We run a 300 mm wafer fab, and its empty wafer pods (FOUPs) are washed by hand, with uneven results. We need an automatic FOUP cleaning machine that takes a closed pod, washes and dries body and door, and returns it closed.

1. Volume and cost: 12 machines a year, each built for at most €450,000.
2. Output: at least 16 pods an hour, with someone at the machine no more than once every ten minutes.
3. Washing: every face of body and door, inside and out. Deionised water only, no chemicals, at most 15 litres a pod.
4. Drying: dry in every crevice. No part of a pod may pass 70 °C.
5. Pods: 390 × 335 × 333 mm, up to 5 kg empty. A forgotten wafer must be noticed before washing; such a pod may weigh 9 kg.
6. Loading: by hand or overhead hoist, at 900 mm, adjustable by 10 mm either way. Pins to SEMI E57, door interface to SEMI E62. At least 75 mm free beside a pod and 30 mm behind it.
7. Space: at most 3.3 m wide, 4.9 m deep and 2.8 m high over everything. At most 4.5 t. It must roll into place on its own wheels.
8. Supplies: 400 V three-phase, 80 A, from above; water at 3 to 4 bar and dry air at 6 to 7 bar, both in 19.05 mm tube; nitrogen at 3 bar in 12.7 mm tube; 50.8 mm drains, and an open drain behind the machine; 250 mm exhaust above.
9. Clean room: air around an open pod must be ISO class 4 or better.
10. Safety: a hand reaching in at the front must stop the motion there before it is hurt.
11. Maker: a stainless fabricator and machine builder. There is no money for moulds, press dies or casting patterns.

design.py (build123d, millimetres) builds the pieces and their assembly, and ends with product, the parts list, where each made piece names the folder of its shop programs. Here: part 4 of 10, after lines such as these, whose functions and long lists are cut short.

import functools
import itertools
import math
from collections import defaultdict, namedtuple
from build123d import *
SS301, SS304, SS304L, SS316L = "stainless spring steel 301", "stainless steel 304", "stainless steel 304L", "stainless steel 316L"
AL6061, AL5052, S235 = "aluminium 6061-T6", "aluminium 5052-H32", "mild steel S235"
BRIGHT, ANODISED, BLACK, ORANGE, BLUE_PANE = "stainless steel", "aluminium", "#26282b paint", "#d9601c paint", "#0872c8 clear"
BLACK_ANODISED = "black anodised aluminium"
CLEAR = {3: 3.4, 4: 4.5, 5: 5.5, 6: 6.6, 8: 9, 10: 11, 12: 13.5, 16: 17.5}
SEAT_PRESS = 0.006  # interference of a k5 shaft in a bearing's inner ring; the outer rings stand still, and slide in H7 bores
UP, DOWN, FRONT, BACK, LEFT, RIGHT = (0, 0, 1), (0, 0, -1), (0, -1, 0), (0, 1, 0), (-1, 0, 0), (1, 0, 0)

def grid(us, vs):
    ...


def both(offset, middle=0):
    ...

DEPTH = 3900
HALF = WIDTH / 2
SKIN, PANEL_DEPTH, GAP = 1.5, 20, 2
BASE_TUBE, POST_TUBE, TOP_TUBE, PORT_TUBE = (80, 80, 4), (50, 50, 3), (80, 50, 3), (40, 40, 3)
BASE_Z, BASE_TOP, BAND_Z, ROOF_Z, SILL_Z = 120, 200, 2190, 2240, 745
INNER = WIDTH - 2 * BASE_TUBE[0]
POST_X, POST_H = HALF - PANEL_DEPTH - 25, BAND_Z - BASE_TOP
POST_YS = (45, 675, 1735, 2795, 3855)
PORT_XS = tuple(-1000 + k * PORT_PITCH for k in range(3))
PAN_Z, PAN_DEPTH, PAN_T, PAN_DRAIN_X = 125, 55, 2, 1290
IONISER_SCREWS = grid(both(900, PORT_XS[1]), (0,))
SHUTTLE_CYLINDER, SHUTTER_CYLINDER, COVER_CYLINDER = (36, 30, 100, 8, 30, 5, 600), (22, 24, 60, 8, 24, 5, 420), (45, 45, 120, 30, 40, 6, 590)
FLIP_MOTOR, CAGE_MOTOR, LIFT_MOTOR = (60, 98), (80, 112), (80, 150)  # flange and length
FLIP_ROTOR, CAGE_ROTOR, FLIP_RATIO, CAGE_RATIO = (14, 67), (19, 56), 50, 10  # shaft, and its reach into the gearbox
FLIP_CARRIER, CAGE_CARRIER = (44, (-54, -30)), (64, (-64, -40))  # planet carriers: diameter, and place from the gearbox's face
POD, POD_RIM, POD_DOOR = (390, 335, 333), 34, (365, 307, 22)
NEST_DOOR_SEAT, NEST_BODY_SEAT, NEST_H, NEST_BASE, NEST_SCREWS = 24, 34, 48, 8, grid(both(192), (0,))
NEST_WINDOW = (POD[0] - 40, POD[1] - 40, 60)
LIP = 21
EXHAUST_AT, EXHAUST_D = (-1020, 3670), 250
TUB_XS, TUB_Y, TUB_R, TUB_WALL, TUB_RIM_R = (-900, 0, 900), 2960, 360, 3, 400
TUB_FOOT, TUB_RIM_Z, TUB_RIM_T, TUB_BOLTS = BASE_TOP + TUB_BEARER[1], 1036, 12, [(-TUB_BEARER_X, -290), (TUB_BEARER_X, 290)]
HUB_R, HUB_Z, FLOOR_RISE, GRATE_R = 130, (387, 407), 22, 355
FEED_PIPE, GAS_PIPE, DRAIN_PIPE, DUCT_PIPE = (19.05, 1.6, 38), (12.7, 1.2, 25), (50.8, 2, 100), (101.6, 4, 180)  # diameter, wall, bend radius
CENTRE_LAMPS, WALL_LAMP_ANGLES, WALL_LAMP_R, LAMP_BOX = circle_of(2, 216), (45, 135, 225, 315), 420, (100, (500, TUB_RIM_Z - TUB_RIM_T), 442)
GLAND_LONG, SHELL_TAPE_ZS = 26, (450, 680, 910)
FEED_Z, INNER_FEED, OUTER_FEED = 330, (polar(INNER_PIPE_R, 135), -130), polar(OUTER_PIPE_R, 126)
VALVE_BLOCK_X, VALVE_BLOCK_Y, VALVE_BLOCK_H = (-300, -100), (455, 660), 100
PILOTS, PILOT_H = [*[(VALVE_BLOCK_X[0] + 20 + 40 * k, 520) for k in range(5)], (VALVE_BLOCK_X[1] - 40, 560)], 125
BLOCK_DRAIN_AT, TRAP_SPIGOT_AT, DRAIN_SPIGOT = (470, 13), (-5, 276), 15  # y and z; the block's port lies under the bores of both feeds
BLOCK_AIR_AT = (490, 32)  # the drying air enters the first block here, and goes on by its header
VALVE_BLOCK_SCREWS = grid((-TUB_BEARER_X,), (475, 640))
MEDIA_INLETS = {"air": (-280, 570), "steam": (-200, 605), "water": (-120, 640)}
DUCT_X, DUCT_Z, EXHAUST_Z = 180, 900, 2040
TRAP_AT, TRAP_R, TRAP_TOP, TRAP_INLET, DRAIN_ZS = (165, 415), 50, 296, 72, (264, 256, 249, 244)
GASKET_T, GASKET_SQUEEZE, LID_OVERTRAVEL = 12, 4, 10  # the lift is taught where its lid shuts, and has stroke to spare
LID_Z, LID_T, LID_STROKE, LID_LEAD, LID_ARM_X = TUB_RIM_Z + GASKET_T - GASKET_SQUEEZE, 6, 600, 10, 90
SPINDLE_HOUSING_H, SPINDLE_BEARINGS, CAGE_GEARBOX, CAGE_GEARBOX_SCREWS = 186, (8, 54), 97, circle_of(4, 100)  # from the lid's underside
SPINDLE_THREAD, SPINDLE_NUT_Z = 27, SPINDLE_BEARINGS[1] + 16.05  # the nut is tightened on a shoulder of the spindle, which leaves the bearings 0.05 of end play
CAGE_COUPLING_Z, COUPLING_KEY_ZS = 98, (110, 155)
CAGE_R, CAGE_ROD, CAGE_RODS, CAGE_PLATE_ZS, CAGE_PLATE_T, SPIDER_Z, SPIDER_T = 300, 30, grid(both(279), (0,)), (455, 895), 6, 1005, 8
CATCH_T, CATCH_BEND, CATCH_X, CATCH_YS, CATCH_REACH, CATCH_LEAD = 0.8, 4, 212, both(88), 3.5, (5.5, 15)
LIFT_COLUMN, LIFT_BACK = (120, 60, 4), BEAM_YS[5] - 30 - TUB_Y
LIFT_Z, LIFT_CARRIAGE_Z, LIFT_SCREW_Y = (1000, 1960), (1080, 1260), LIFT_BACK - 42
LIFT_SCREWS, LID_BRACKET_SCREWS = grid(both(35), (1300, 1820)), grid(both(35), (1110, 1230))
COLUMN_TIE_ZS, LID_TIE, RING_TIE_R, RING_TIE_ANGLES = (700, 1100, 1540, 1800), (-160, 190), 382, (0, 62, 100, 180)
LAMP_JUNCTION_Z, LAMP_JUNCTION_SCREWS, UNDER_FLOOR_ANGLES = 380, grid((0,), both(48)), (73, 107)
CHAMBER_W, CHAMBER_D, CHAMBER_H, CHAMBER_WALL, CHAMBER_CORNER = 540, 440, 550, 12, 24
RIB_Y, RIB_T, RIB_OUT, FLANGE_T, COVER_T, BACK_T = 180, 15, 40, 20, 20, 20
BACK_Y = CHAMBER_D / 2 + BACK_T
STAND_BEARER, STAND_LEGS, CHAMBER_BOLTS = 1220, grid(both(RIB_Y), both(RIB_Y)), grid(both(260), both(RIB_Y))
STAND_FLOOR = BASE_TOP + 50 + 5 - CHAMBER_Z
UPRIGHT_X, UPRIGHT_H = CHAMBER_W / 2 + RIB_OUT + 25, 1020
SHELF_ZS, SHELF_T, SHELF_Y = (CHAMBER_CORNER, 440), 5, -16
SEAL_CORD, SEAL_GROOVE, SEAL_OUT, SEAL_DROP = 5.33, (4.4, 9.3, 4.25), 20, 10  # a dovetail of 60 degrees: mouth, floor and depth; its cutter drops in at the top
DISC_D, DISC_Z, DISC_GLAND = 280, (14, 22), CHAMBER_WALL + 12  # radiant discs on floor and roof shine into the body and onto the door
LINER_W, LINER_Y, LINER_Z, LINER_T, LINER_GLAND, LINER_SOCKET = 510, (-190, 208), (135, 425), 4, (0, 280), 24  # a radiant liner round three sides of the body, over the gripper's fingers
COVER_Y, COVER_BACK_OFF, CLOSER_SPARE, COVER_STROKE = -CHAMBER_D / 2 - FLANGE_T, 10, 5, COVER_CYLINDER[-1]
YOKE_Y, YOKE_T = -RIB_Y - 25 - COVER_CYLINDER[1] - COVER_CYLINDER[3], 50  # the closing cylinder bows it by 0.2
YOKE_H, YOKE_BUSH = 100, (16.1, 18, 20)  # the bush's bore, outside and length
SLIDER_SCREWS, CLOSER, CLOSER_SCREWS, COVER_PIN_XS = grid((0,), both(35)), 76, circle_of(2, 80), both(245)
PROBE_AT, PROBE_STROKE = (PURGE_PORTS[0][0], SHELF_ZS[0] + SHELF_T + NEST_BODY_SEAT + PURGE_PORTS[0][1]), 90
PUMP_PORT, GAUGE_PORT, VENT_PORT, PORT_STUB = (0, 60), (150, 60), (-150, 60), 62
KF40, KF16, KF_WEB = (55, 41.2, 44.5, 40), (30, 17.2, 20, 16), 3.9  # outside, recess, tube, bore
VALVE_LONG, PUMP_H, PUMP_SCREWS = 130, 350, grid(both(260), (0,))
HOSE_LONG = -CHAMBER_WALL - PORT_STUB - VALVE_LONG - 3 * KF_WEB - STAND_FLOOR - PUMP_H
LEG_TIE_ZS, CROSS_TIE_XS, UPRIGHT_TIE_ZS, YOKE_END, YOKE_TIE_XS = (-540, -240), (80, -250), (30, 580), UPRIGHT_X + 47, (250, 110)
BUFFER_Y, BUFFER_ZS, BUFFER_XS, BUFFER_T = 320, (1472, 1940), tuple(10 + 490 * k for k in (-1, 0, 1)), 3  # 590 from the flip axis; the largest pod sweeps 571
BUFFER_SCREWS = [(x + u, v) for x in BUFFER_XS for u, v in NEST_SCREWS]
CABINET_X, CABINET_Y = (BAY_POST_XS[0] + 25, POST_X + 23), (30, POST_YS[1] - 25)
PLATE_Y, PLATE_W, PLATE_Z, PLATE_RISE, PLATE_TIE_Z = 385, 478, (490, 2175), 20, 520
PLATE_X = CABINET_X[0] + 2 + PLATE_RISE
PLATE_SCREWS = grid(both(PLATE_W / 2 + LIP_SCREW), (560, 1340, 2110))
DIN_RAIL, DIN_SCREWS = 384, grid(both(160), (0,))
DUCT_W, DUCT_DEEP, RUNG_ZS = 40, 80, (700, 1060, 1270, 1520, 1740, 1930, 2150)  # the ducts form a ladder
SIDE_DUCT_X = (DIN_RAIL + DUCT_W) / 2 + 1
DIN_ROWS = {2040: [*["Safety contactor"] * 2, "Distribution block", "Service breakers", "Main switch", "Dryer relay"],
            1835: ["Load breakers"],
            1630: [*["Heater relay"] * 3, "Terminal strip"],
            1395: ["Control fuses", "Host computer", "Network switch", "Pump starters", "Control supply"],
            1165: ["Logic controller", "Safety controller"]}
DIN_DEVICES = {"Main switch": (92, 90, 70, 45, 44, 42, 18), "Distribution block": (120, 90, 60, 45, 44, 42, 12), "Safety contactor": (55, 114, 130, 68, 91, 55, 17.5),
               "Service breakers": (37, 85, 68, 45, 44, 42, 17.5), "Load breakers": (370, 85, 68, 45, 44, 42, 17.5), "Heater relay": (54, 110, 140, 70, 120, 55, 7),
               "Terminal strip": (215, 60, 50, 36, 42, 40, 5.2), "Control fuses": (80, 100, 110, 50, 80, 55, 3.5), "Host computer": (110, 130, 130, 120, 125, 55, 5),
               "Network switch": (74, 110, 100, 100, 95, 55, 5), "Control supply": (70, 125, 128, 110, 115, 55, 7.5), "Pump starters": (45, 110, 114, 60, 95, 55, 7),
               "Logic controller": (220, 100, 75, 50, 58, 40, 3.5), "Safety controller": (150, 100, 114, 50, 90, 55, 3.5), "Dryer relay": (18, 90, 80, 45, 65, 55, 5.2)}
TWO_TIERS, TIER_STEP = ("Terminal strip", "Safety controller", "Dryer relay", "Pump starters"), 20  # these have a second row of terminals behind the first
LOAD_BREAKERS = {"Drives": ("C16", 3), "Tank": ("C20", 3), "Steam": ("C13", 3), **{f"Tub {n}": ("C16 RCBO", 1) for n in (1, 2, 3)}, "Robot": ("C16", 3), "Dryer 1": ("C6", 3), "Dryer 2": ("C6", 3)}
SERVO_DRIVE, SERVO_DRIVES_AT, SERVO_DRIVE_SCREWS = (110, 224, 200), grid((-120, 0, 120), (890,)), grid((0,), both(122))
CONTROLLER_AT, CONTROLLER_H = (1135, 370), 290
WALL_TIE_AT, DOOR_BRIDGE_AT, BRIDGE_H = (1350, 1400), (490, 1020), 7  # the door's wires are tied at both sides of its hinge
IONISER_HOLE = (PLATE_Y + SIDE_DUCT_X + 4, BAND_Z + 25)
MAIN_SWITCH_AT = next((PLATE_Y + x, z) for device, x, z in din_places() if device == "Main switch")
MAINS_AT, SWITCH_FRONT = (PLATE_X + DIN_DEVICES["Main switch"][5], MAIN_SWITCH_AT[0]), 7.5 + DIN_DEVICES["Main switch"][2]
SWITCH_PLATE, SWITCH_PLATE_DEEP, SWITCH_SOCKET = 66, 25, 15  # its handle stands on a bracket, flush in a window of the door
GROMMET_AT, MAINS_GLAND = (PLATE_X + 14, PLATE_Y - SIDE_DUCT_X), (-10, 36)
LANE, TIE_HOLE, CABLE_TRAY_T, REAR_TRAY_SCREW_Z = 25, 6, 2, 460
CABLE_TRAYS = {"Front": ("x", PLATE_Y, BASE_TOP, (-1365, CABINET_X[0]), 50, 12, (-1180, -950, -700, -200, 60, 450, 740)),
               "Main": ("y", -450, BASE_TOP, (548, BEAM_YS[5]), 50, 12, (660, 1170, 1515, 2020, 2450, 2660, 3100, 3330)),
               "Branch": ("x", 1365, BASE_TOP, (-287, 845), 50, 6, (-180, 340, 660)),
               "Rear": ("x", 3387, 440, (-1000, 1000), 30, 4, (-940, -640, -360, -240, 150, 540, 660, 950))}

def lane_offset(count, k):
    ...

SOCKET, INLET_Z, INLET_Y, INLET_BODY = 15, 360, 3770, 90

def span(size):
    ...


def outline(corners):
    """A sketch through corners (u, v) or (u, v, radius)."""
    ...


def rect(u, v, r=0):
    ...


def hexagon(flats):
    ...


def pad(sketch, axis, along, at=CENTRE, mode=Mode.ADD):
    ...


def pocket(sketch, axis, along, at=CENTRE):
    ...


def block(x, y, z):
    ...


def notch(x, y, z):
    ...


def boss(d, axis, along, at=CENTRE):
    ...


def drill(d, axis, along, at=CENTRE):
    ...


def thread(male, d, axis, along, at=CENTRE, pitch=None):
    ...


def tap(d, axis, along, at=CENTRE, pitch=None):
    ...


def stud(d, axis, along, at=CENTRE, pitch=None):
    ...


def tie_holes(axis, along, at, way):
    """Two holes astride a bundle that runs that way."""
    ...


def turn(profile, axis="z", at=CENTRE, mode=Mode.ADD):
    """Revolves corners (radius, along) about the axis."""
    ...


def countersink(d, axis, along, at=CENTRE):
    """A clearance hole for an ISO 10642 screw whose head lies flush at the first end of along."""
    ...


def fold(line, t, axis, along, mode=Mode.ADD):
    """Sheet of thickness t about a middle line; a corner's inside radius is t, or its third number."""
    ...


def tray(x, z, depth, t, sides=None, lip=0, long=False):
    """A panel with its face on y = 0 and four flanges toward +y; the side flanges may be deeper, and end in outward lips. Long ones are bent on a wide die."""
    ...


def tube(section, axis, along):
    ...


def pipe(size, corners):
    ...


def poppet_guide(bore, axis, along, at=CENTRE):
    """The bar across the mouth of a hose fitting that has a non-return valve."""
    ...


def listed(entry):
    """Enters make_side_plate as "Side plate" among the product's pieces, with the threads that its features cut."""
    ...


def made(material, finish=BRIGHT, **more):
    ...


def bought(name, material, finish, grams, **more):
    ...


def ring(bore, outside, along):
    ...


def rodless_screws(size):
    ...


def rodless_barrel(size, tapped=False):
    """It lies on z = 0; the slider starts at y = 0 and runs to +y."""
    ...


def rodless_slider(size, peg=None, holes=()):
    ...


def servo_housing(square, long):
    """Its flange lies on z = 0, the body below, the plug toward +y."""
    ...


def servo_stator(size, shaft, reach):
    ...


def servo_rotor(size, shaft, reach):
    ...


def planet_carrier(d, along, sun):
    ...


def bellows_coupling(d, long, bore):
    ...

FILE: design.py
@bought("bottle trap 100 with 50 water seal, compression inlet 50.8, springless non-return inlet 12, tail pipe 50.8 x 500 and probe port M20 x 1.5", SS316L, BRIGHT, 3400)
def make_drain_trap():
    """About its axis, z from the floor."""
    (d, wall, _), (_, inlet, outlet, end), foot = DRAIN_PIPE, DRAIN_ZS, PAN_Z + PAN_T
    with BuildPart() as p:
        boss(2 * TRAP_R, "z", (foot, TRAP_TOP))
        boss(d + 16, "y", (-TRAP_INLET, 0), [(0, inlet)])
        boss(d + 16, "y", (0, TRAP_R + 10), [(0, outlet)])
        boss(20, "x", (-TRAP_R - DRAIN_SPIGOT, 0), [TRAP_SPIGOT_AT])
        drill(9, "x", (-TRAP_R - DRAIN_SPIGOT, 0), [TRAP_SPIGOT_AT])
        poppet_guide(9, "x", (-TRAP_R - DRAIN_SPIGOT, 3 - TRAP_R - DRAIN_SPIGOT), [TRAP_SPIGOT_AT])
        drill(d - wall, "y", (0, TRAP_R + 10), [(0, outlet)])
        pipe(DRAIN_PIPE, [(0, TRAP_R, outlet), (0, DEPTH + SOCKET - TUB_Y - TRAP_AT[1], end)])
        drill(2 * (TRAP_R - wall), "z", (foot + wall, TRAP_TOP - 12))
        drill(d, "y", (-TRAP_INLET, SOCKET - TRAP_INLET), [(0, inlet)])
        drill(d - 2 * wall, "y", (-TRAP_INLET, 0), [(0, inlet)])
        block(2 * TRAP_R - 3 * wall, (11, 11 + wall), (outlet - d / 2 + wall - 50, TRAP_TOP))  # dip wall
        tap(20, "z", (TRAP_TOP, TRAP_TOP - 12), pitch=1.5)
    return p.part


def tub_duct_path():
    corner = Vector(DUCT_X, EXHAUST_AT[1] - TUB_Y, 0)
    return [corner.normalized() * (TUB_R - 4), corner, corner + (0, 0, EXHAUST_Z - DUCT_Z - 112)]


@made(SS316L)
def make_tub_duct():
    with BuildPart() as p:
        pipe(DUCT_PIPE, tub_duct_path())
    return p.part


@made(SS316L)
def make_lamp_housing():
    """Its back lies on y = 0; the tub's axis is at +y. The rim closes its top, and its floor has no hole."""
    wide, (z0, z1), reach = LAMP_BOX
    side, deep = wide / 2 - 1, reach - TUB_R + 2
    with BuildPart() as p:
        fold([(-side, deep), (-side, 1), (side, 1), (side, deep)], 2, "z", (4, z1 - z0))
        fold([(deep, 1), (1, 1), (1, 20)], 2, "x", wide - 8)  # its corners are welded tight
        drill(2 * (TUB_R + TUB_WALL), "z", (0, z1 - z0), [(0, reach)])
    return p.part


def sealed_stud(d, flats, gland):
    """It screws into the hub from above and seals on its top, with an O-ring in the collar; its lead leaves on the dry side."""
    thick = HUB_Z[1] - HUB_Z[0]
    stud(d, "z", (0, -thick), pitch=1)
    boss(gland, "z", (-thick, -thick - GLAND_LONG))
    boss(d + 12, "z", (0, 4))
    pad(hexagon(flats), "z", (4, 12))


@bought("infrared lamp 500 W 230 V in a sealed quartz jacket, M20 x 1 with FKM O-ring in its collar", "quartz glass", "clear", 190)
def make_drying_lamp():
    with BuildPart() as p:
        sealed_stud(20, 24, 12)
        turn([(0, 12), (11, 12), (11, 350, 10), (0, 350)])
    return p.part


@bought("hanging infrared lamp 500 W 230 V in a sealed quartz jacket 20 x 500, M24 x 1.5 with FKM O-ring in its collar", "quartz glass", "clear", 260)
def make_wall_lamp():
    with BuildPart() as p:
        turn([(0, 0), (18, 0), (18, 4), (13, 4), (13, 30, 3), (0, 30)])
        pad(hexagon(30), "z", (4, 12))
        stud(24, "z", (0, -TUB_RIM_T), pitch=1.5)
        turn([(0, -TUB_RIM_T), (10, -TUB_RIM_T), (10, -TUB_RIM_T - 500, 9), (0, -TUB_RIM_T - 500)])
    return p.part


@bought("Pt100 temperature sensor 6 x 200, M12 x 1 with FKM O-ring in its collar", SS316L, BRIGHT, 90)
def make_tub_sensor():
    with BuildPart() as p:
        sealed_stud(12, 17, 8)
        boss(6, "z", (12, 212))
    return p.part


@bought("safety temperature limiter 95 C, 16 A 230 V, self-holding until the supply is cut, black stem 10 x 200, M20 x 1 with FKM O-ring in its collar", SS316L, BRIGHT, 170)
def make_lamp_limiter():
    with BuildPart() as p:
        sealed_stud(20, 24, 15)
        turn([(0, 12), (5, 12), (5, 212, 4), (0, 212)])
    return p.part


@bought("junction box 80 x 80 x 50, IP66, with glands, six fused terminals 4 A and a parted row for signals", "PC", "light grey plastic", 260)
def make_lamp_junction():
    with BuildPart() as p:
        pad(rect(30, 112, 4), "x", (0, 3))
        pad(rect((-45, 35), 80, 5), "x", (0, 50))
        chamfer(p.edges().group_by(Axis.X)[-1], 2)
        drill(CLEAR[5], "x", (0, 3), LAMP_JUNCTION_SCREWS)
    return p.part


@bought("PTFE valve manifold, five air-operated diaphragm valves, shut by springs, and a two-seat drain valve under both outlets, opened by a spring; compression fittings 19.05, drain 12, side port 19 of the air gallery with cap", "PTFE", "white plastic", 4800)
def make_media_valve_block():
    y0 = VALVE_BLOCK_Y[0]
    with BuildPart() as p:
        pad(rect(VALVE_BLOCK_X, VALVE_BLOCK_Y, 6), "z", (0, 55))
        boss(34, "z", (55, PILOT_H), PILOTS)
        boss(20, "x", (VALVE_BLOCK_X[1] - 6, VALVE_BLOCK_X[1] + DRAIN_SPIGOT), [BLOCK_DRAIN_AT])
        boss(28, "x", (VALVE_BLOCK_X[0] + 6, VALVE_BLOCK_X[0] - DRAIN_SPIGOT), [BLOCK_AIR_AT])
        boss(30, "z", (55, VALVE_BLOCK_H), list(MEDIA_INLETS.values()))
        drill(FEED_PIPE[0], "z", (VALVE_BLOCK_H - 15, VALVE_BLOCK_H), list(MEDIA_INLETS.values()))
        drill(FEED_PIPE[0], "y", (y0, y0 + 15), grid((INNER_FEED[1], OUTER_FEED[0]), (FEED_Z - TUB_FOOT,)))
        drill(CLEAR[6], "z", (0, 10), VALVE_BLOCK_SCREWS)
        drill(12, "z", (10, 55), VALVE_BLOCK_SCREWS)
    return p.part


# ======== Lid, lift and spinning cage, with z from the lid's underside
@made(SS316L)
def make_tub_lid():
    return ring(80, 2 * TUB_RIM_R - 4, (0, LID_T))


@made(SS316L)
def make_lid_arm():
    with BuildPart() as p:
        pad(outline([(-250, 0), (TUB_RIM_R, 0), (TUB_RIM_R, 210), (TUB_RIM_R - 40, 210, 20), (-250, 20, 10)]), "x", LID_T)
        drill(100, "x", LID_T, [(290, 95)])  # also takes the sling
        drill(70, "x", LID_T, [(140, 70)])
    return p.part


@made(SS316L)
def make_lid_bracket():
    with BuildPart() as p:
        pad(rect((LID_TIE[0], LID_ARM_X + 15), (0, 226), 5), "y", (0, 12))
        drill(TIE_HOLE, "y", (0, 12), [(LID_TIE[0] + 9, LID_TIE[1])])
        drill(CLEAR[8], "y", (0, 12), [(x, z - LID_Z) for x, z in LID_BRACKET_SCREWS])
    return p.part


@made(SS316L)
def make_spindle_housing():
    low, high = SPINDLE_BEARINGS
    top, seat = SPINDLE_HOUSING_H, 62 / 2
    with BuildPart() as p:
        turn([(seat, 0), (40, 0), (40, LID_T), (44, LID_T), (44, top - 14, 3), (60, top - 14), (60, top), (40, top), (40, top - 11), (35, top - 11),
              (35, high + 18), (seat, high + 16), (seat, high), (27, high), (27, low + 16), (seat, low + 16)])  # H7 for two bearings 6206 over the seal
        tap(6, "z", (top, top - 14), CAGE_GEARBOX_SCREWS)
        drill(16, "y", (-50, 0), grid((0,), COUPLING_KEY_ZS))  # a key reaches each hub of the coupling
    return p.part


@listed({"bought": "BEARING 6206"})
def make_spindle_bearing_outer_ring():
    return ring(40.3, 62, (0, 16))


@listed({"bought": "BEARING 6206"})
def make_spindle_bearing_inner_ring():
    return ring(30, 40.2, (0, 16))


@bought("shaft seal 40 x 62 x 7, FKM", "rubber FKM", "black rubber", 20)
def make_spindle_seal():
    return ring(40, 62, (0, 7))


@made(SS316L)
def make_cage_spindle():
    low, high = SPINDLE_BEARINGS
    foot, crest, seat = SPIDER_Z - LID_Z, SPINDLE_THREAD / 2, (30 + SEAT_PRESS) / 2  # two bearings 6206
    with BuildPart() as p:
        turn([(0, foot), (25, foot), (25, foot + SPIDER_T), (37, foot + SPIDER_T), (37, -3), (20, -3), (20, low - 1), (19.5, low), (seat, low),  # the collar flings water off the seal
              (seat, SPINDLE_NUT_Z), (crest, SPINDLE_NUT_Z), (crest, high + 27), (crest - 1, high + 28), (11, high + 28), (11, 126), (10, 127), (0, 127)])
        thread(True, SPINDLE_THREAD, "z", (high + 28, SPINDLE_NUT_Z), pitch=1.5)
    return p.part


@bought("self-locking shaft nut M27 x 1.5", "steel", "bright steel", 75)
def make_spindle_nut():
    with BuildPart() as p:
        turn([(0, 0), (19, 0), (22.5, 2), (22.5, 10), (0, 10)])
        tap(SPINDLE_THREAD, "z", (0, 10), pitch=1.5)
    return p.part


@bought("bellows coupling 30 N m, 55 x 69, bore 22, clamp hubs", "aluminium", ANODISED, 345)
def make_cage_coupling():
    return bellows_coupling(55, 69, 22)


CAGE_DRIVE = "AC servo motor 80 flange, 0.75 kW, 2.4 N m, 3000 rpm, one-cable encoder, with planetary gearbox 90, 10:1"


@bought(CAGE_DRIVE, "aluminium and steel", "black paint", 4100)
def make_cage_motor():
    """The gearbox stands on the motor's flange."""
    flange = (CAGE_GEARBOX - 8, CAGE_GEARBOX)
    with BuildPart() as p:
        add(servo_stator(CAGE_MOTOR, *CAGE_ROTOR))
        pad(rect(90, 90, 30), "z", (0, 25))
        boss(86, "z", (0, CAGE_GEARBOX))
        pad(rect(90, 90, 6), "z", flange)
        boss(79.96, "z", (0, CAGE_GEARBOX + 10))
        drill(22.1, "z", (CAGE_GEARBOX - 40, CAGE_GEARBOX + 10))
        drill(CAGE_ROTOR[0] + 0.1, "z", (0, CAGE_GEARBOX))
        drill(CAGE_CARRIER[0] + 1, "z", tuple(CAGE_GEARBOX + z for z in CAGE_CARRIER[1]))
        drill(CLEAR[6], "z", flange, CAGE_GEARBOX_SCREWS)
    return p.part


@bought(CAGE_DRIVE, "steel C45", "steel", 750)
def make_cage_motor_rotor():
    return servo_rotor(CAGE_MOTOR, *CAGE_ROTOR)


@bought(CAGE_DRIVE, "steel C45", "steel", 820)
def make_cage_gearbox_shaft():
    with BuildPart() as p:
        boss(22, "z", (-40, 48))
        planet_carrier(*CAGE_CARRIER, CAGE_ROTOR[0])
    return p.part


@made(SS316L)
def make_cage_spider():
    with BuildPart() as p:
        boss(2 * CAGE_R, "z", (0, SPIDER_T))
        pad(rect(2 * CAGE_R + 10, 170), "z", (0, SPIDER_T), mode=Mode.INTERSECT)
        drill(50, "z", (0, SPIDER_T))
        drill(CAGE_ROD, "z", (0, SPIDER_T), CAGE_RODS)
    return p.part


@made(SS316L)
def make_cage_rod():
    with BuildPart() as p:
        boss(CAGE_ROD, "z", (0, SPIDER_Z + SPIDER_T - CAGE_PLATE_ZS[0]))
    return p.part


def nest_seat(thick):
    pocket(rect(*NEST_WINDOW), "z", (0, thick))
    tap(6, "z", (0, thick), NEST_SCREWS)


@made(SS316L)
def make_cage_plate():
    with BuildPart() as p:
        boss(2 * CAGE_R, "z", (0, CAGE_PLATE_T))
        pad(rect(2 * CAGE_R + 10, POD[1] + 65), "z", (0, CAGE_PLATE_T), mode=Mode.INTERSECT)  # flats clear the gripper
        nest_seat(CAGE_PLATE_T)
        drill(CAGE_ROD, "z", (0, CAGE_PLATE_T), CAGE_RODS)
    return p.part


def spring_catch(half, seat, rim, wide):
    """A frame under the nest. Its four fingers reach over the rim at 45 degrees and hold it against the jets with 20 N; 30 N press it past their lead-in of 20 degrees."""
    m, edge = CATCH_T / 2, 2 * CATCH_T + seat + rim
    nose = (half - CATCH_REACH, edge + CATCH_REACH)
    finger = [(CATCH_X, m), (CATCH_X, edge + half - CATCH_X), nose, (nose[0] + CATCH_LEAD[0], nose[1] + CATCH_LEAD[1])]
    with BuildPart() as p:
        pad(rect(POD[0] + 16, POD[1] + 24, 20), "z", (0, CATCH_T))
        for y in CATCH_YS:
            fold([(-x, z, CATCH_BEND) for x, z in finger[::-1]] + [(x, z, CATCH_BEND) for x, z in finger], CATCH_T, "y", both(wide / 2, y))
        pocket(rect(*NEST_WINDOW), "z", (0, CATCH_T))
        drill(CLEAR[6], "z", (0, CATCH_T), NEST_SCREWS)
    return p.part


@made(SS301, flexible=True)
def make_body_catch():
    return spring_catch(POD[0] / 2, NEST_BODY_SEAT, POD_RIM, 40)


@made(SS301, flexible=True)
def make_door_catch():
    return spring_catch(POD_DOOR[0] / 2, NEST_DOOR_SEAT, POD_DOOR[2], 16)


LID_DRIVE = "linear actuator 130, stroke 610, ball screw 20 x 10, two rails 15, with AC servo motor 0.75 kW, 3000 rpm, one-cable encoder, brake 2.5 N m"
LIFT_RUN = (LIFT_CARRIAGE_Z[0] - LID_OVERTRAVEL - LIFT_Z[0], LIFT_CARRIAGE_Z[1] + LID_STROKE - LIFT_Z[0])
LIFT_MOTOR_SEAT = Pos(0, LIFT_SCREW_Y - LIFT_BACK, LIFT_Z[1] - LIFT_Z[0]) * Rot(180, 0, 90)


@bought(LID_DRIVE, "aluminium and steel", ANODISED, 15900)
def make_lift_profile():
    """Its back lies on y = 0, its foot on z = 0."""
    long, screws = LIFT_Z[1] - LIFT_Z[0], [(x, z - LIFT_Z[0]) for x, z in LIFT_SCREWS]
    with BuildPart() as p:
        pad(rect(130, (-70, 0), 4), "z", (0, long))
        notch(100.1, (-70, -15), LIFT_RUN)
        pad(rect(10, 15), "z", (0, long), grid(both(50), (-35,)))  # rails
        drill(15.1, "z", (50, long), [(0, LIFT_SCREW_Y - LIFT_BACK)])
        tap(8, "y", (0, -14), screws)
        add(LIFT_MOTOR_SEAT * servo_housing(*LIFT_MOTOR))
    return p.part


@bought(LID_DRIVE, "aluminium and steel", ANODISED, 3400)
def make_lift_carriage():
    along, face = tuple(z - LIFT_Z[0] for z in LIFT_CARRIAGE_Z), TUB_RIM_R + 12 - LIFT_BACK
    with BuildPart() as p:
        block(100, (face, -16), along)
        pocket(rect(10.1, 15.1), "z", along, grid(both(50), (-35,)))
        drill(20.1, "z", along, [(0, LIFT_SCREW_Y - LIFT_BACK)])
        tap(8, "y", (face, face + 16), [(x, z - LIFT_Z[0]) for x, z in LID_BRACKET_SCREWS])
    return p.part


@bought(LID_DRIVE, "bearing steel", "bright steel", 2100)
def make_lift_screw():
    with BuildPart() as p:
        boss(15, "z", (50, LIFT_Z[1] - LIFT_Z[0]))
        boss(20, "z", LIFT_RUN)
    return p.part


# ======== Vacuum dryer. Its seams are welded from inside, the back's right through the wall; the ribs are stitched outside. Each pump-down puts 47 MPa on the back's seam
def chamber_section(grow, corner=None):
    return rect(CHAMBER_W + 2 * grow, (-grow, CHAMBER_H + grow), corner or CHAMBER_CORNER + grow)


@made(SS304)
def make_dryer_bearer():
    with BuildPart() as p:
        tube(POST_TUBE, "y", (0, STAND_BEARER))
    return p.part


@made(SS304)
def make_pump_plate():
    with BuildPart() as p:
        pad(rect(560, 2 * RIB_Y + 70, 10), "z", (-5, 0))
        tap(8, "z", (-5, 0), PUMP_SCREWS)
    return p.part


@made(SS304)
def make_dryer_leg():
    with BuildPart() as p:
        tube(POST_TUBE, "z", (0, -RIB_OUT - 50 - STAND_FLOOR))
        tie_holes("y", (-25, -22), [(0, z - STAND_FLOOR) for z in LEG_TIE_ZS], UP)
    return p.part


@made(SS304)
def make_dryer_cross_tube():
    with BuildPart() as p:
        tube(POST_TUBE, "x", 2 * UPRIGHT_X + 50)
        drill(CLEAR[8], "z", (0, 25), [(x, 0) for x, y in CHAMBER_BOLTS if y > 0])
        drill(16, "z", (-25, 0), [(x, 0) for x, y in CHAMBER_BOLTS if y > 0])
        tie_holes("y", (-25, -22), grid(CROSS_TIE_XS, (0,)), RIGHT)
    return p.part


@made(SS304)
def make_dryer_upright():
    with BuildPart() as p:
        tube(POST_TUBE, "z", (0, UPRIGHT_H))
        for d, wall in ((CLEAR[6], (-25, 0)), (12, (0, 25))):  # the cylinder is screwed from inside
            drill(d, "y", wall, [(x, RIB_OUT + CHAMBER_H / 2 + z) for x, z in rodless_screws(COVER_CYLINDER)])
        tie_holes("x", (25, 22), [(0, RIB_OUT + z) for z in UPRIGHT_TIE_ZS], UP)
    return p.part


def chamber_half(z):
    pad(chamber_section(CHAMBER_WALL), "y", CHAMBER_D)
    pocket(chamber_section(0), "y", CHAMBER_D)
    notch(2 * CHAMBER_W, CHAMBER_D, both(CHAMBER_H / 2, CHAMBER_H - z))


@made(SS304L)
def make_chamber_floor():
    with BuildPart() as p:
        chamber_half(0)
        drill(KF40[2], "z", (-CHAMBER_WALL, 0), [PUMP_PORT])
        tap(20, "z", (-CHAMBER_WALL, 0), [(0, SHELF_Y)], pitch=1.5)
    return p.part


@made(SS304L)
def make_chamber_roof():
    through = (CHAMBER_H, CHAMBER_H + CHAMBER_WALL)
    with BuildPart() as p:
        chamber_half(CHAMBER_H)
        drill(KF16[2], "z", through, [GAUGE_PORT])
        tap(16, "z", through, [VENT_PORT], pitch=1.5)
        tap(20, "z", through, [(0, SHELF_Y)], pitch=1.5)
    return p.part


@made(SS304L)
def make_chamber_back():
    with BuildPart() as p:
        pad(chamber_section(CHAMBER_WALL), "y", (0, BACK_T))
        tap(30, "y", (0, BACK_T), [PROBE_AT], pitch=1.5)
        drill(20.5, "y", (0, BACK_T), [LINER_GLAND])
    return p.part


@made(SS304L)
def make_chamber_flange():
    with BuildPart() as p:
        pad(chamber_section(RIB_OUT, 10), "y", (0, FLANGE_T))
        pocket(chamber_section(0), "y", (0, FLANGE_T))
    return p.part


@made(SS304L)
def make_chamber_rib():
    with BuildPart() as p:
        pad(chamber_section(RIB_OUT, 10), "y", RIB_T)
        pocket(chamber_section(CHAMBER_WALL), "y", RIB_T)
        tap(8, "z", (-RIB_OUT, 14 - RIB_OUT), [(x, 0) for x, y in CHAMBER_BOLTS if y > 0])
        drill(18, "y", RIB_T, grid(both(CHAMBER_W / 2 + 20), (CHAMBER_H + 20,)))  # for shackles
    return p.part


@made(SS304L)
def make_chamber_shelf():
    with BuildPart() as p:
        block(CHAMBER_W, POD[1] + 40, (0, SHELF_T))
        nest_seat(SHELF_T)
    return p.part


@bought("screw-in radiant disc 280 for vacuum, black anodised, 75 W 230 V, with thermostat 120 C and thermal fuse, M20 x 1.5 with FKM ring, socket M12 S", "aluminium", BLACK_ANODISED, 1400)
def make_dryer_heater():
    with BuildPart() as p:
        turn([(0, 0), (18, 0), (18, DISC_Z[0]), (DISC_D / 2, DISC_Z[0], 2), (DISC_D / 2, DISC_Z[1], 2), (0, DISC_Z[1])])
        stud(20, "z", (0, -CHAMBER_WALL), pitch=1.5)
        boss(12, "z", (-CHAMBER_WALL, -DISC_GLAND))
    return p.part


@bought("three-sided radiant liner 510 x 400 x 290 for vacuum, black anodised inside, 300 W 230 V, with thermostat 100 C and thermal fuse, bulkhead gland M20 x 1.5 with FKM ring, socket M12 S",
        "aluminium", BLACK_ANODISED, 4300)
def make_dryer_wall_heater():
    side, (front, back) = LINER_W / 2, LINER_Y
    with BuildPart() as p:
        fold([(-side, front), (-side, back, 20), (side, back, 20), (side, front)], LINER_T, "z", LINER_Z)
        for s in both(1):
            boss(12, "x", (s * side, s * (CHAMBER_W / 2 - 0.5)), grid((front + 30,), both(110, LINER_GLAND[1])))  # PEEK buttons keep it square
        boss(60, "y", (back, CHAMBER_D / 2), [LINER_GLAND])
        stud(20, "y", (CHAMBER_D / 2, BACK_Y + 14), [LINER_GLAND], pitch=1.5)
        boss(12, "y", (BACK_Y, BACK_Y + LINER_SOCKET), [LINER_GLAND])
    return p.part


@bought("bulkhead nut M20 x 1.5", SS304, BRIGHT, 36)
def make_bulkhead_nut():
    with BuildPart() as p:
        pad(hexagon(30), "y", (0, 10))
        tap(20, "y", (0, 10), pitch=1.5)
    return p.part


def kf_flange(size, face, way):
    """Corners of a KF flange whose face lies at z = face, from the bore round to the tube, which lies that way."""
    outside, recess, tube_d, bore = (d / 2 for d in size)
    back = 3 + (outside - tube_d) * math.tan(math.radians(15))
    return [(r, face + way * z) for r, z in ((bore, 2.5), (recess, 2.5), (recess, 0), (outside, 0), (outside, 3), (tube_d, back))]


def kf_stub(size):
    with BuildPart() as p:
        turn([*kf_flange(size, 0, -1), (size[2] / 2, -PORT_STUB - CHAMBER_WALL), (size[3] / 2, -PORT_STUB - CHAMBER_WALL)])
    return p.part


def kf_ring(size):
    lip, bore, web = size[1] / 2 - 0.1, size[3] / 2 - 1, KF_WEB / 2
    with BuildPart() as p:
        turn([(bore, -web - 2), (lip, -web - 2), (lip, -web), (lip + 5.5, -web, 1.5), (lip + 5.5, web, 1.5), (lip, web), (lip, web + 2), (bore, web + 2)])
    return p.part


def kf_clamp(size, side):
    """One of its two halves: the hinge lies at -x, the swing bolt at +x."""
    rim, bore = size[0] / 2, size[2] / 2 + 1.25
    flank = lambda r: KF_WEB / 2 + 3 + (rim - r) * math.tan(math.radians(15))
    with BuildPart() as p:
        turn([(bore, -8), (rim + 7.5, -8), (rim + 7.5, 8), (bore, 8), (bore, flank(bore)), (rim + 2, flank(rim + 2)), (rim + 2, -flank(rim + 2)), (bore, -flank(bore))])
        block((rim + 4, rim + 21), 18, 16)
        boss(12, "z", 16, [(-rim - 10, 0)])
        notch(4 * rim + 50, (0, -side * 3 * rim), 16)
        notch((0, rim + 21), 2, 16)
        boss(6, "y", (0, side * 12), [(rim + 15, 0)])
        if side > 0:
            pad(rect(5, 26, 2), "y", (9, 22), [(rim + 15, 0)])  # wing nut
    return p.part


@made(SS304L)
def make_pump_stub():
    return kf_stub(KF40)


@made(SS304L)
def make_gauge_stub():
    return kf_stub(KF16)


@bought("centering ring KF40, stainless with FKM O-ring", SS304, BRIGHT, 12)
def make_pump_line_ring():
    return kf_ring(KF40)


@bought("centering ring KF16, stainless with FKM O-ring", SS304, BRIGHT, 5)
def make_gauge_ring():
    return kf_ring(KF16)


KF40_CLAMP, KF16_CLAMP = (f"two-piece clamp for {size} flanges, with wing nut" for size in ("KF40", "KF16"))


@bought(KF40_CLAMP, "aluminium", ANODISED, 44)
def make_pump_line_clamp():
    return kf_clamp(KF40, 1)


@bought(KF40_CLAMP, "aluminium", ANODISED, 38)
def make_pump_line_clamp_jaw():
    return kf_clamp(KF40, -1)


@bought(KF16_CLAMP, "aluminium", ANODISED, 28)
def make_gauge_clamp():
    return kf_clamp(KF16, 1)


@bought(KF16_CLAMP, "aluminium", ANODISED, 22)
def make_gauge_clamp_jaw():
    return kf_clamp(KF16, -1)


@bought("vacuum gauge KF16, Pirani, 24 V 1 W", "stainless steel and plastic", "grey plastic", 107)
def make_vacuum_gauge():
    with BuildPart() as p:
        turn([*kf_flange(KF16, 0, 1), (KF16[2] / 2, 28), (KF16[3] / 2, 28)])
        pad(rect(33, 33, 4), "z", (28, 85))
    return p.part


@bought("nitrogen vent valve M16 x 1.5 with FKM ring and diffuser, solenoid 24 V 4 W, shut by a spring", SS316L, BRIGHT, 220)
def make_vent_valve():
    with BuildPart() as p:
        stud(16, "z", (0, -CHAMBER_WALL), pitch=1.5)
        pad(hexagon(27), "z", (0, 30))
        pad(rect(30, 36, 4), "z", (30, 70))
    return p.part


@bought("in-line vacuum valve KF40, air to open, shut by a spring", "aluminium", ANODISED, 900)
def make_isolation_valve():
    neck = KF40[2] / 2
    with BuildPart() as p:
        turn([*kf_flange(KF40, 0, 1), (neck, 30), (32, 34), (32, VALVE_LONG - 34), (neck, VALVE_LONG - 30), *kf_flange(KF40, VALVE_LONG, -1)[::-1]])
        boss(56, "y", (-130, -21), [(0, VALVE_LONG / 2)])
    return p.part


@bought("corrugated vacuum hose KF40, stainless", SS304, BRIGHT, 190)
def make_pump_bellows():
    waves = [(KF40[2] / 2 + 4 * (k % 2), 25 + (HOSE_LONG - 50) * k / 20) for k in range(21)]
    with BuildPart() as p:
        turn([*kf_flange(KF40, 0, 1), *waves, *kf_flange(KF40, HOSE_LONG, -1)[::-1]])
    return p.part


@bought("dry vacuum pump 100 m3/h, inlet KF40, 400 V 1.5 kW, on rubber mounts", "cast iron and steel", "light grey paint", 95000)
def make_dry_pump():
    with BuildPart() as p:
        pad(rect(280, (30, PUMP_H - 40), 15), "x", 480)
        pad(rect(550, 240, 10), "z", (0, 6))
        boss(50, "z", (6, 30), grid(both(200), both(90)))
        turn([*kf_flange(KF40, PUMP_H, -1), (KF40[2] / 2, PUMP_H - 40), (KF40[3] / 2, PUMP_H - 40)], at=[PUMP_PORT])
        boss(28, "x", (240, 275), [(80, 150)])  # exhaust
        drill(CLEAR[8], "z", (0, 6), PUMP_SCREWS)
    return p.part


def along_seal(section, mode=Mode.ADD):
    """Sweeps a sketch of (y, outward) round the cover's groove."""
    path = (Plane.XZ * chamber_section(SEAL_OUT)).outer_wire()
    sweep(Plane(path @ 0, BACK, path % 0) * section, path, mode=mode)


@made(AL6061, ANODISED)
def make_chamber_cover():
    """Its sealing face lies on y = 0."""
    mouth, floor, deep = SEAL_GROOVE
    with BuildPart() as p:
        pad(chamber_section(RIB_OUT - 2, 20), "y", (-COVER_T, 0))
        along_seal(outline([(0, -mouth / 2), (0, mouth / 2), (-deep, floor / 2), (-deep, -floor / 2)]), Mode.SUBTRACT)
        drill(SEAL_DROP, "y", (0, -deep), [(0, CHAMBER_H + SEAL_OUT)])
        tap(12, "y", (-COVER_T, 13 - COVER_T), [(0, CHAMBER_H / 2)], pitch=1.25)
        drill(16, "y", (-COVER_T, 14 - COVER_T), grid(COVER_PIN_XS, (CHAMBER_H / 2,)))
        tap(30, "y", (-COVER_T, 0), [PROBE_AT], pitch=1.5)
    return p.part


@bought("O-ring 705 x 5.33, FKM", "rubber FKM", "black rubber", 95)
def make_cover_seal():
    """Stretched by 1.5% in its dovetail, and squeezed by 20%."""
    with BuildPart() as p:
        along_seal(Pos(SEAL_CORD / 2 - SEAL_GROOVE[2], 0) * Face(Wire.make_circle(SEAL_CORD / 2)))
    return p.part


@made(SS304)
def make_cover_pin():
    with BuildPart() as p:
        turn([(0, 14), (7.5, 14), (8.025, 13), (8.025, 0), (7.97, 0), (7.97, -50, 1), (0, -50)])
    return p.part


@made(AL6061, ANODISED)
def make_cover_yoke():
    through = (0, -YOKE_T)
    with BuildPart() as p:
        block((-UPRIGHT_X - 22, YOKE_END), (-YOKE_T, 0), YOKE_H)
        drill(TIE_HOLE, "y", through, [(YOKE_END - 9, 0), *grid(YOKE_TIE_XS, (9 - YOKE_H / 2,))])
        drill(CLEAR[8], "y", through, [(x, z) for x in both(UPRIGHT_X) for _, z in SLIDER_SCREWS])
        drill(20, "y", through)
        drill(YOKE_BUSH[1], "y", through, grid(COVER_PIN_XS, (0,)))
        countersink(8, "y", through, CLOSER_SCREWS)
    return p.part


@bought("plain bearing bush 16 x 18 x 20, dry-running PEEK", "PEEK", "#b9a98c plastic", 2)
def make_yoke_bush():
    bore, outside, long = YOKE_BUSH
    return ring(bore, outside + 0.08, (-long, 0))


COVER_DRIVE = "guided rodless air cylinder 32 x 590, cushioned, with lock and two reed switches"


@bought(COVER_DRIVE, "aluminium", ANODISED, 3300)
def make_cover_cylinder():
    return rodless_barrel(COVER_CYLINDER, tapped=True)


@bought(COVER_DRIVE, "aluminium", ANODISED, 700)
def make_cover_piston():
    return rodless_slider(COVER_CYLINDER, holes=SLIDER_SCREWS)


CLOSER_DRIVE = "compact air cylinder 63 x 15, outside thread M12 x 1.25, two reed switches"


@bought(CLOSER_DRIVE, "aluminium", ANODISED, 700)
def make_closing_cylinder():
    """Its front face lies on z = 0, the body below."""
    with BuildPart() as p:
        pad(rect(CLOSER, CLOSER, 6), "z", (-59, 0))
        drill(63, "z", (-24 - COVER_BACK_OFF, CLOSER_SPARE - 14))
        drill(16.1, "z", (-14, 0))
        tap(8, "z", (0, -13), [(u, -v) for u, v in CLOSER_SCREWS])
    return p.part


@bought(CLOSER_DRIVE, "steel", "bright steel", 260)
def make_closing_cylinder_rod():
    """The cover meets the flange before the stroke ends."""
    tip = COVER_Y - COVER_T - YOKE_Y + YOKE_T
    with BuildPart() as p:
        boss(62.9, "z", (-24, -14))
        boss(16, "z", (-14, tip))
        stud(12, "z", (tip, tip + 11), pitch=1.25)
    return p.part


FEEDTHROUGH = "air cylinder 25 x 90 with stroke adjuster, as a bellows-sealed vacuum feedthrough M30 x 1.5 with FKM ring, PEEK tip"

@bought(FEEDTHROUGH, SS304, BRIGHT, 900)
def make_feedthrough_cylinder():
    with BuildPart() as p:
        turn([(0, 0), (26, 0), (26, -10), (19, -10), (19, -55), (0, -55)])
        pad(rect(40, 40, 4), "z", (-130, -55))
        stud(30, "z", (0, 10), pitch=1.5)
        drill(12.1, "z", (-50, 10))
        drill(25, "z", (-120, PROBE_STROKE - 110))
    return p.part


def feedthrough_rod(bore):
    with BuildPart() as p:
        turn([(bore / 2, -120), (12.45, -120), (12.45, -110), (6, -110), (6, 10, 2), (bore / 2, 10)])
    return p.part


@bought(FEEDTHROUGH, SS316L, BRIGHT, 120)
def make_nitrogen_probe():
    return feedthrough_rod(5)


@bought(FEEDTHROUGH, SS316L, BRIGHT, 140)
def make_pod_stopper():
    return feedthrough_rod(0)


# ======== Buffer and ioniser
@made(SS304)
def make_buffer_beam():
    with BuildPart() as p:
        tube(PORT_TUBE, "x", (25 - POST_X, CABINET_X[0]))
        tap(6, "z", (20, 17), BUFFER_SCREWS)
    return p.part


@made(SS304)
def make_buffer_shelf():
    with BuildPart() as p:
        pad(rect((BUFFER_XS[0] - 215, BUFFER_XS[-1] + 215), POD[1] + 24, 20), "z", (0, BUFFER_T))
        pocket(rect(*NEST_WINDOW), "z", (0, BUFFER_T), grid(BUFFER_XS, (0,)))
        drill(CLEAR[6], "z", (0, BUFFER_T), BUFFER_SCREWS)
    return p.part


@bought("ioniser bar 1760, 24 V 8 W", "ABS", "light grey plastic", 1500)
def make_ioniser_bar():
    with BuildPart() as p:
        pad(rect(1830, 30, 4), "z", (-3, 0))
        pad(outline([(-15, 0), (15, 0), (15, -60, 12), (-15, -60, 12)]), "x", 1760)
        boss(16, "z", (-70, -55), [(110 * k, 0) for k in range(-7, 8)])  # emitters
        pocket(rect(12, CLEAR[5], CLEAR[5] / 2), "z", (-3, 0), [(x - PORT_XS[1], y) for x, y in IONISER_SCREWS])
    return p.part


# ======== Electrical cabinet
@made(SS304)
def make_cabinet_wall():
    """From its corner on the base."""
    (x0, x1), (y0, y1), top = CABINET_X, CABINET_Y, ROOF_Z - BASE_TOP
    with BuildPart() as p:
        fold([(1, y0 - y1), (1, -1), (x1 - x0, -1)], 2, "z", (0, POST_H))
        block((0, 2), (TOP_TUBE[0] + 1 - y1, -26), (POST_H, top - 1))
        tap(4, "x", (2, 0), [(PLATE_Y + y - y1, z - BASE_TOP) for y, z in PLATE_SCREWS])
        pocket(rect(CABLE_TRAYS["Front"][5] * LANE + 2, 200, 10), "x", (0, 2), [(PLATE_Y - y1, 0)])  # the front cable tray ends here
        drill(20, "x", (0, 2), [(IONISER_HOLE[0] - y1, IONISER_HOLE[1] - BASE_TOP)])
        pocket(rect(60, 50, 10), "y", (-2, 0), [(INNER / 2 - 20 - x0, POST_H)])  # for the door switches' cables
        tie_holes("y", (-2, 0), [(WALL_TIE_AT[0] - x0, WALL_TIE_AT[1] - BASE_TOP)], UP)
    return p.part


@made(SS304)
def make_cabinet_floor():
    with BuildPart() as p:
        pad(rect((2, POST_X - 25 - CABINET_X[0]), (POST_YS[0] + 27 - CABINET_Y[1], -2), 4), "z", (0, 4))
    return p.part


@made(AL5052, ANODISED)
def make_mounting_plate():
    screws = [(x, z) for z in DIN_ROWS for x, _ in DIN_SCREWS] + [(x, z + v) for x, z in SERVO_DRIVES_AT for _, v in SERVO_DRIVE_SCREWS]
    holes = CABLE_TRAYS["Front"][5] + 1
    with BuildPart() as p:
        tray(PLATE_W, (0, PLATE_Z[1] - PLATE_Z[0]), PLATE_RISE - 1, 3, PLATE_RISE, LIP)
        drill(5.5, "y", (10, PLATE_RISE), [(x, z - PLATE_Z[0]) for x, z in PLATE_SCREWS])
        tap(5, "y", (0, 3), [(x, z - PLATE_Z[0]) for x, z in screws])
        drill(TIE_HOLE, "y", (0, 3), [(lane_offset(holes, k), PLATE_TIE_Z - PLATE_Z[0]) for k in range(holes)])
    return p.part


@bought("top-hat rail 35 x 7.5, EN 60715", "steel", "zinc steel", 130)
def make_din_rail():
    with BuildPart() as p:
        fold([(-7, -17.5), (-7, -13), (-0.5, -13), (-0.5, 13), (-7, 13), (-7, 17.5)], 1, "x", DIN_RAIL)
        drill(CLEAR[5], "y", (-1, 0), DIN_SCREWS)
    return p.part


WIRING_DUCT = "slotted wiring duct 40 x 80 with snap-on lid, 5.7 m cut to a ladder, on foam tape"
DUCT_BAYS = [(low + DUCT_W // 2, high - DUCT_W // 2) for low, high in zip(RUNG_ZS, RUNG_ZS[1:])]


def duct_ladder(deep):
    block(2 * SIDE_DUCT_X + DUCT_W, deep, (RUNG_ZS[0] - DUCT_W / 2, RUNG_ZS[-1] + DUCT_W / 2))
    for bay in DUCT_BAYS:
        notch(2 * SIDE_DUCT_X - DUCT_W, deep, bay)


@bought(WIRING_DUCT, "PVC", "grey plastic", 500)
def make_duct_lid():
    with BuildPart() as p:
        duct_ladder((-DUCT_DEEP, 1.5 - DUCT_DEEP))
        for s in both(1):
            pad(outline([(s * (SIDE_DUCT_X + DUCT_W / 2 + x), y - DUCT_DEEP) for x, y in ((0, 0), (1.5, 0), (1.5, 7), (0, 7), (-0.7, 5), (0, 5))]), "z", (RUNG_ZS[0], RUNG_ZS[-1]))
    return p.part


@bought(WIRING_DUCT, "PVC", "grey plastic", 1800)
def make_wiring_duct():
    wide, hollow, rungs = 2 * SIDE_DUCT_X + DUCT_W, (-DUCT_DEEP, -1.5), grid((0,), RUNG_ZS)
    with BuildPart() as p:
        duct_ladder((1.5 - DUCT_DEEP, 0))
        pocket(rect(1.5, (5 - DUCT_DEEP, 7 - DUCT_DEEP)), "z", PLATE_Z, grid(span(wide), (0,)))  # for the lid's beads
        pocket(rect(DUCT_W - 3, hollow), "z", PLATE_Z, grid(both(SIDE_DUCT_X), (0,)))
        pocket(rect(hollow, DUCT_W - 3), "x", wide, rungs)
        pocket(rect((-DUCT_DEEP, -4), DUCT_W), "x", 2 * SIDE_DUCT_X, rungs)  # the fingers are broken out along the rails
        pocket(rect((10 - DUCT_DEEP, -12), 10), "x", wide, [(0, z) for low, high in DUCT_BAYS for z in range(low + 25, high - 15, 50)])
    return p.part


def din_device(name):
    """On a rail that lies on y = 0."""
    wide, high, deep, front, shoulder, terminals, _ = DIN_DEVICES[name]
    with BuildPart() as p:
        block(wide, (-7.5 - shoulder, -2), high)
        block(wide, (-7.5 - deep, -2), front)
        notch(wide, (-7.5, 0), 33.8)
        notch(wide, (-7.5, -6.5), 35.2)
        for z, tier in grid(span(high), range(1 + (name in TWO_TIERS))):
            pocket(rect(wide - 2, both(6, tier * TIER_STEP - terminals)), "z", both(1, z))
    return p.part


@bought("main breaker and isolator, 4 poles and earth terminal, 80 A 400 V, lockable", "PA6", "dark grey plastic", 520)
def make_main_switch():
    with BuildPart() as p:
        add(din_device("Main switch"))
        drill(11.5, "y", (-SWITCH_FRONT, SWITCH_SOCKET + 1 - SWITCH_FRONT))  # its rotor, which takes the square shaft
    return p.part


SWITCH_HANDLE = "rotary handle for a main switch, red on yellow, with detent, for three padlocks, square shaft 8"


@bought(SWITCH_HANDLE, "PA6", "#e2bd3a plastic", 90)
def make_switch_plate():
    with BuildPart() as p:
        pad(rect(SWITCH_PLATE, SWITCH_PLATE, 5), "y", (0, SWITCH_PLATE_DEEP))
        stud(22, "y", (SWITCH_PLATE_DEEP, SWITCH_PLATE_DEEP + 10), pitch=1.5)
        drill(14.1, "y", (0, SWITCH_PLATE_DEEP + 10))
    return p.part


@bought(SWITCH_HANDLE, "PA6 and steel", "#c8403f plastic", 310)
def make_switch_knob():
    with BuildPart() as p:
        turn([(0, SWITCH_PLATE_DEEP + 10), (7, SWITCH_PLATE_DEEP + 10), (7, 0), (25, 0), (25, -8, 2), (0, -8)], "y")
        pad(rect(14, 48, 5), "y", (-28, -8))
        drill(8, "x", 14, grid((-18,), (-14, 0, 14)))
        block(8, (0, HALF - PLATE_X - SWITCH_FRONT + SWITCH_SOCKET), 8)
    return p.part


@made(SS304)
def make_switch_bracket():
    """About the handle's axis; its foot is welded to the cabinet's rear wall."""
    foot = CABINET_Y[1] - 2 - MAIN_SWITCH_AT[0]
    with BuildPart() as p:
        fold([(-40, 2), (foot - 2, 2), (foot - 2, 50)], 4, "z", 80)
        tap(22, "y", (0, 4), pitch=1.5)
    return p.part


@bought("distribution block for rail, L1 L2 L3 N PE, 125 A 690 V", "PA6", "grey plastic", 600)
def make_distribution_block():
    return din_device("Distribution block")


@bought("two circuit breakers, 1 pole, 230 V: C6 for the control supply, C8 for the fans", "PA6", "light grey plastic", 220)
def make_service_breakers():
    return din_device("Service breakers")


@bought("circuit breakers on an 80 A busbar with neutral, 400 V, from the left: " + ", ".join(rating for rating, _ in LOAD_BREAKERS.values()), "PA6", "light grey plastic", 2500)
def make_load_breakers():
    return din_device("Load breakers")


@bought("electronic fuses for rail, eight channels, 24 V, 1 to 6 A each", "PA6", "light grey plastic", 300)
def make_control_fuses():
    return din_device("Control fuses")


@bought("Ethernet switch for rail, eight ports, four with power, 24 V 20 W", "aluminium and plastic", "dark grey paint", 450)
def make_network_switch():
    return din_device("Network switch")


@bought("safety contactor with mirror contact, 3 poles, 80 A 400 V, coil 24 V", "PA6", "light grey plastic", 750)
def make_safety_contactor():
    return din_device("Safety contactor")


@bought("solid-state relay with heat sink, 3 channels, 25 A 400 V, control 24 V", "PA6 and aluminium", "dark grey plastic", 800)
def make_heater_relay():
    return din_device("Heater relay")


@bought("solid-state relay, 2 channels, 3 A 230 V, control 24 V", "PA6", "dark grey plastic", 90)
def make_dryer_relay():
    return din_device("Dryer relay")


@bought("two motor starters 22.5 for rail, each with contactor and electronic overload relay 1.6 to 7 A set to 3.2 A, class 10, phase-loss trip, manual reset, 400 V, control 24 V",
        "PA6", "dark grey plastic", 440)
def make_pump_starters():
    return din_device("Pump starters")


@bought("power supply for rail, 230 V to 24 V 20 A", "aluminium and plastic", ANODISED, 1300)
def make_control_supply():
    return din_device("Control supply")


@bought("fanless computer for rail, with host link, 24 V 40 W", "aluminium and plastic", "black paint", 1100)
def make_host_computer():
    return din_device("Host computer")


@bought("motion PLC with 16 outputs, 8 digital, 4 Pt100 and 4 analogue inputs, field bus, rail bus and three powered RS-485 ports, 24 V 15 W", "ABS", "dark grey plastic", 900)
def make_logic_controller():
    return din_device("Logic controller")


@bought("safety controller on the rail bus, 48 inputs, 12 outputs of 2 A, manual reset, 24 V", "PA6", "yellow plastic", 620)
def make_safety_controller():
    return din_device("Safety controller")


@bought("assembled terminal strip, 44 ways on two decks for 2.5, 4 and 6 mm2, earth and common neutral ways bridged, end stops, 800 V", "PA6", "grey plastic", 520)
def make_terminal_strip():
    return din_device("Terminal strip")


@bought("three-axis servo drive, 3 x 0.75 kW, 400 V, safe torque off, hybrid motor sockets M17 for 630 V", "aluminium and plastic", "dark grey plastic", 3900)
def make_servo_drive():
    wide, high, deep = SERVO_DRIVE
    with BuildPart() as p:
        pad(rect(wide, high + 36, 3), "y", (-4, 0))
        pad(rect(wide, high, 3), "y", (-deep, -4))
        pocket(rect(5, (-45, -8)), "z", high, [(10 * k, 0) for k in range(-4, 5)])  # heat sink
        pocket(rect(60, 24), "y", (-deep, 2 - deep), [(0, 70)])  # display
        drill(CLEAR[5], "y", (-4, 0), SERVO_DRIVE_SCREWS)
    return p.part


@bought("compact robot controller, 400 V 3 kW, on rubber feet", "steel and plastic", "dark grey paint", 38000)
def make_robot_controller():
    with BuildPart() as p:
        pad(rect(440, (12, CONTROLLER_H), 6), "x", 460)
        boss(36, "z", (0, 12), grid(both(195), both(185)))
        pocket(rect(300, 8), "x", (226, 230), [(0, 60 + 20 * k) for k in range(8)])  # louvres
    return p.part


@bought("brass cable gland M50 x 1.5 for a mains cable of 27 to 35", "brass", "nickel", 260)
def make_mains_gland():
    with BuildPart() as p:
        stud(50, "z", (0, MAINS_GLAND[0]), pitch=1.5)
        pad(hexagon(55), "z", (0, 24))
        turn([(0, 24), (25, 24), (25, MAINS_GLAND[1], 6), (0, MAINS_GLAND[1])])
        drill(MAINS_CABLE.d + 0.2, "z", MAINS_GLAND)
    return p.part


@bought("brass lock nut M50 x 1.5", "brass", "nickel", 40)
def make_gland_nut():
    with BuildPart() as p:
        pad(hexagon(58), "z", (-6, 0))
        tap(50, "z", (-6, 0), pitch=1.5)
    return p.part


@bought("open grommet for a 50 hole in 1.5 sheet", "rubber EPDM", "black rubber", 12)
def make_roof_grommet():
    with BuildPart() as p:
        turn([(20, -3, 2), (29, -3, 2), (29, 0), (25.25, 0), (25.25, SKIN), (29, SKIN), (29, SKIN + 3, 2), (20, SKIN + 3, 2)])
    return p.part
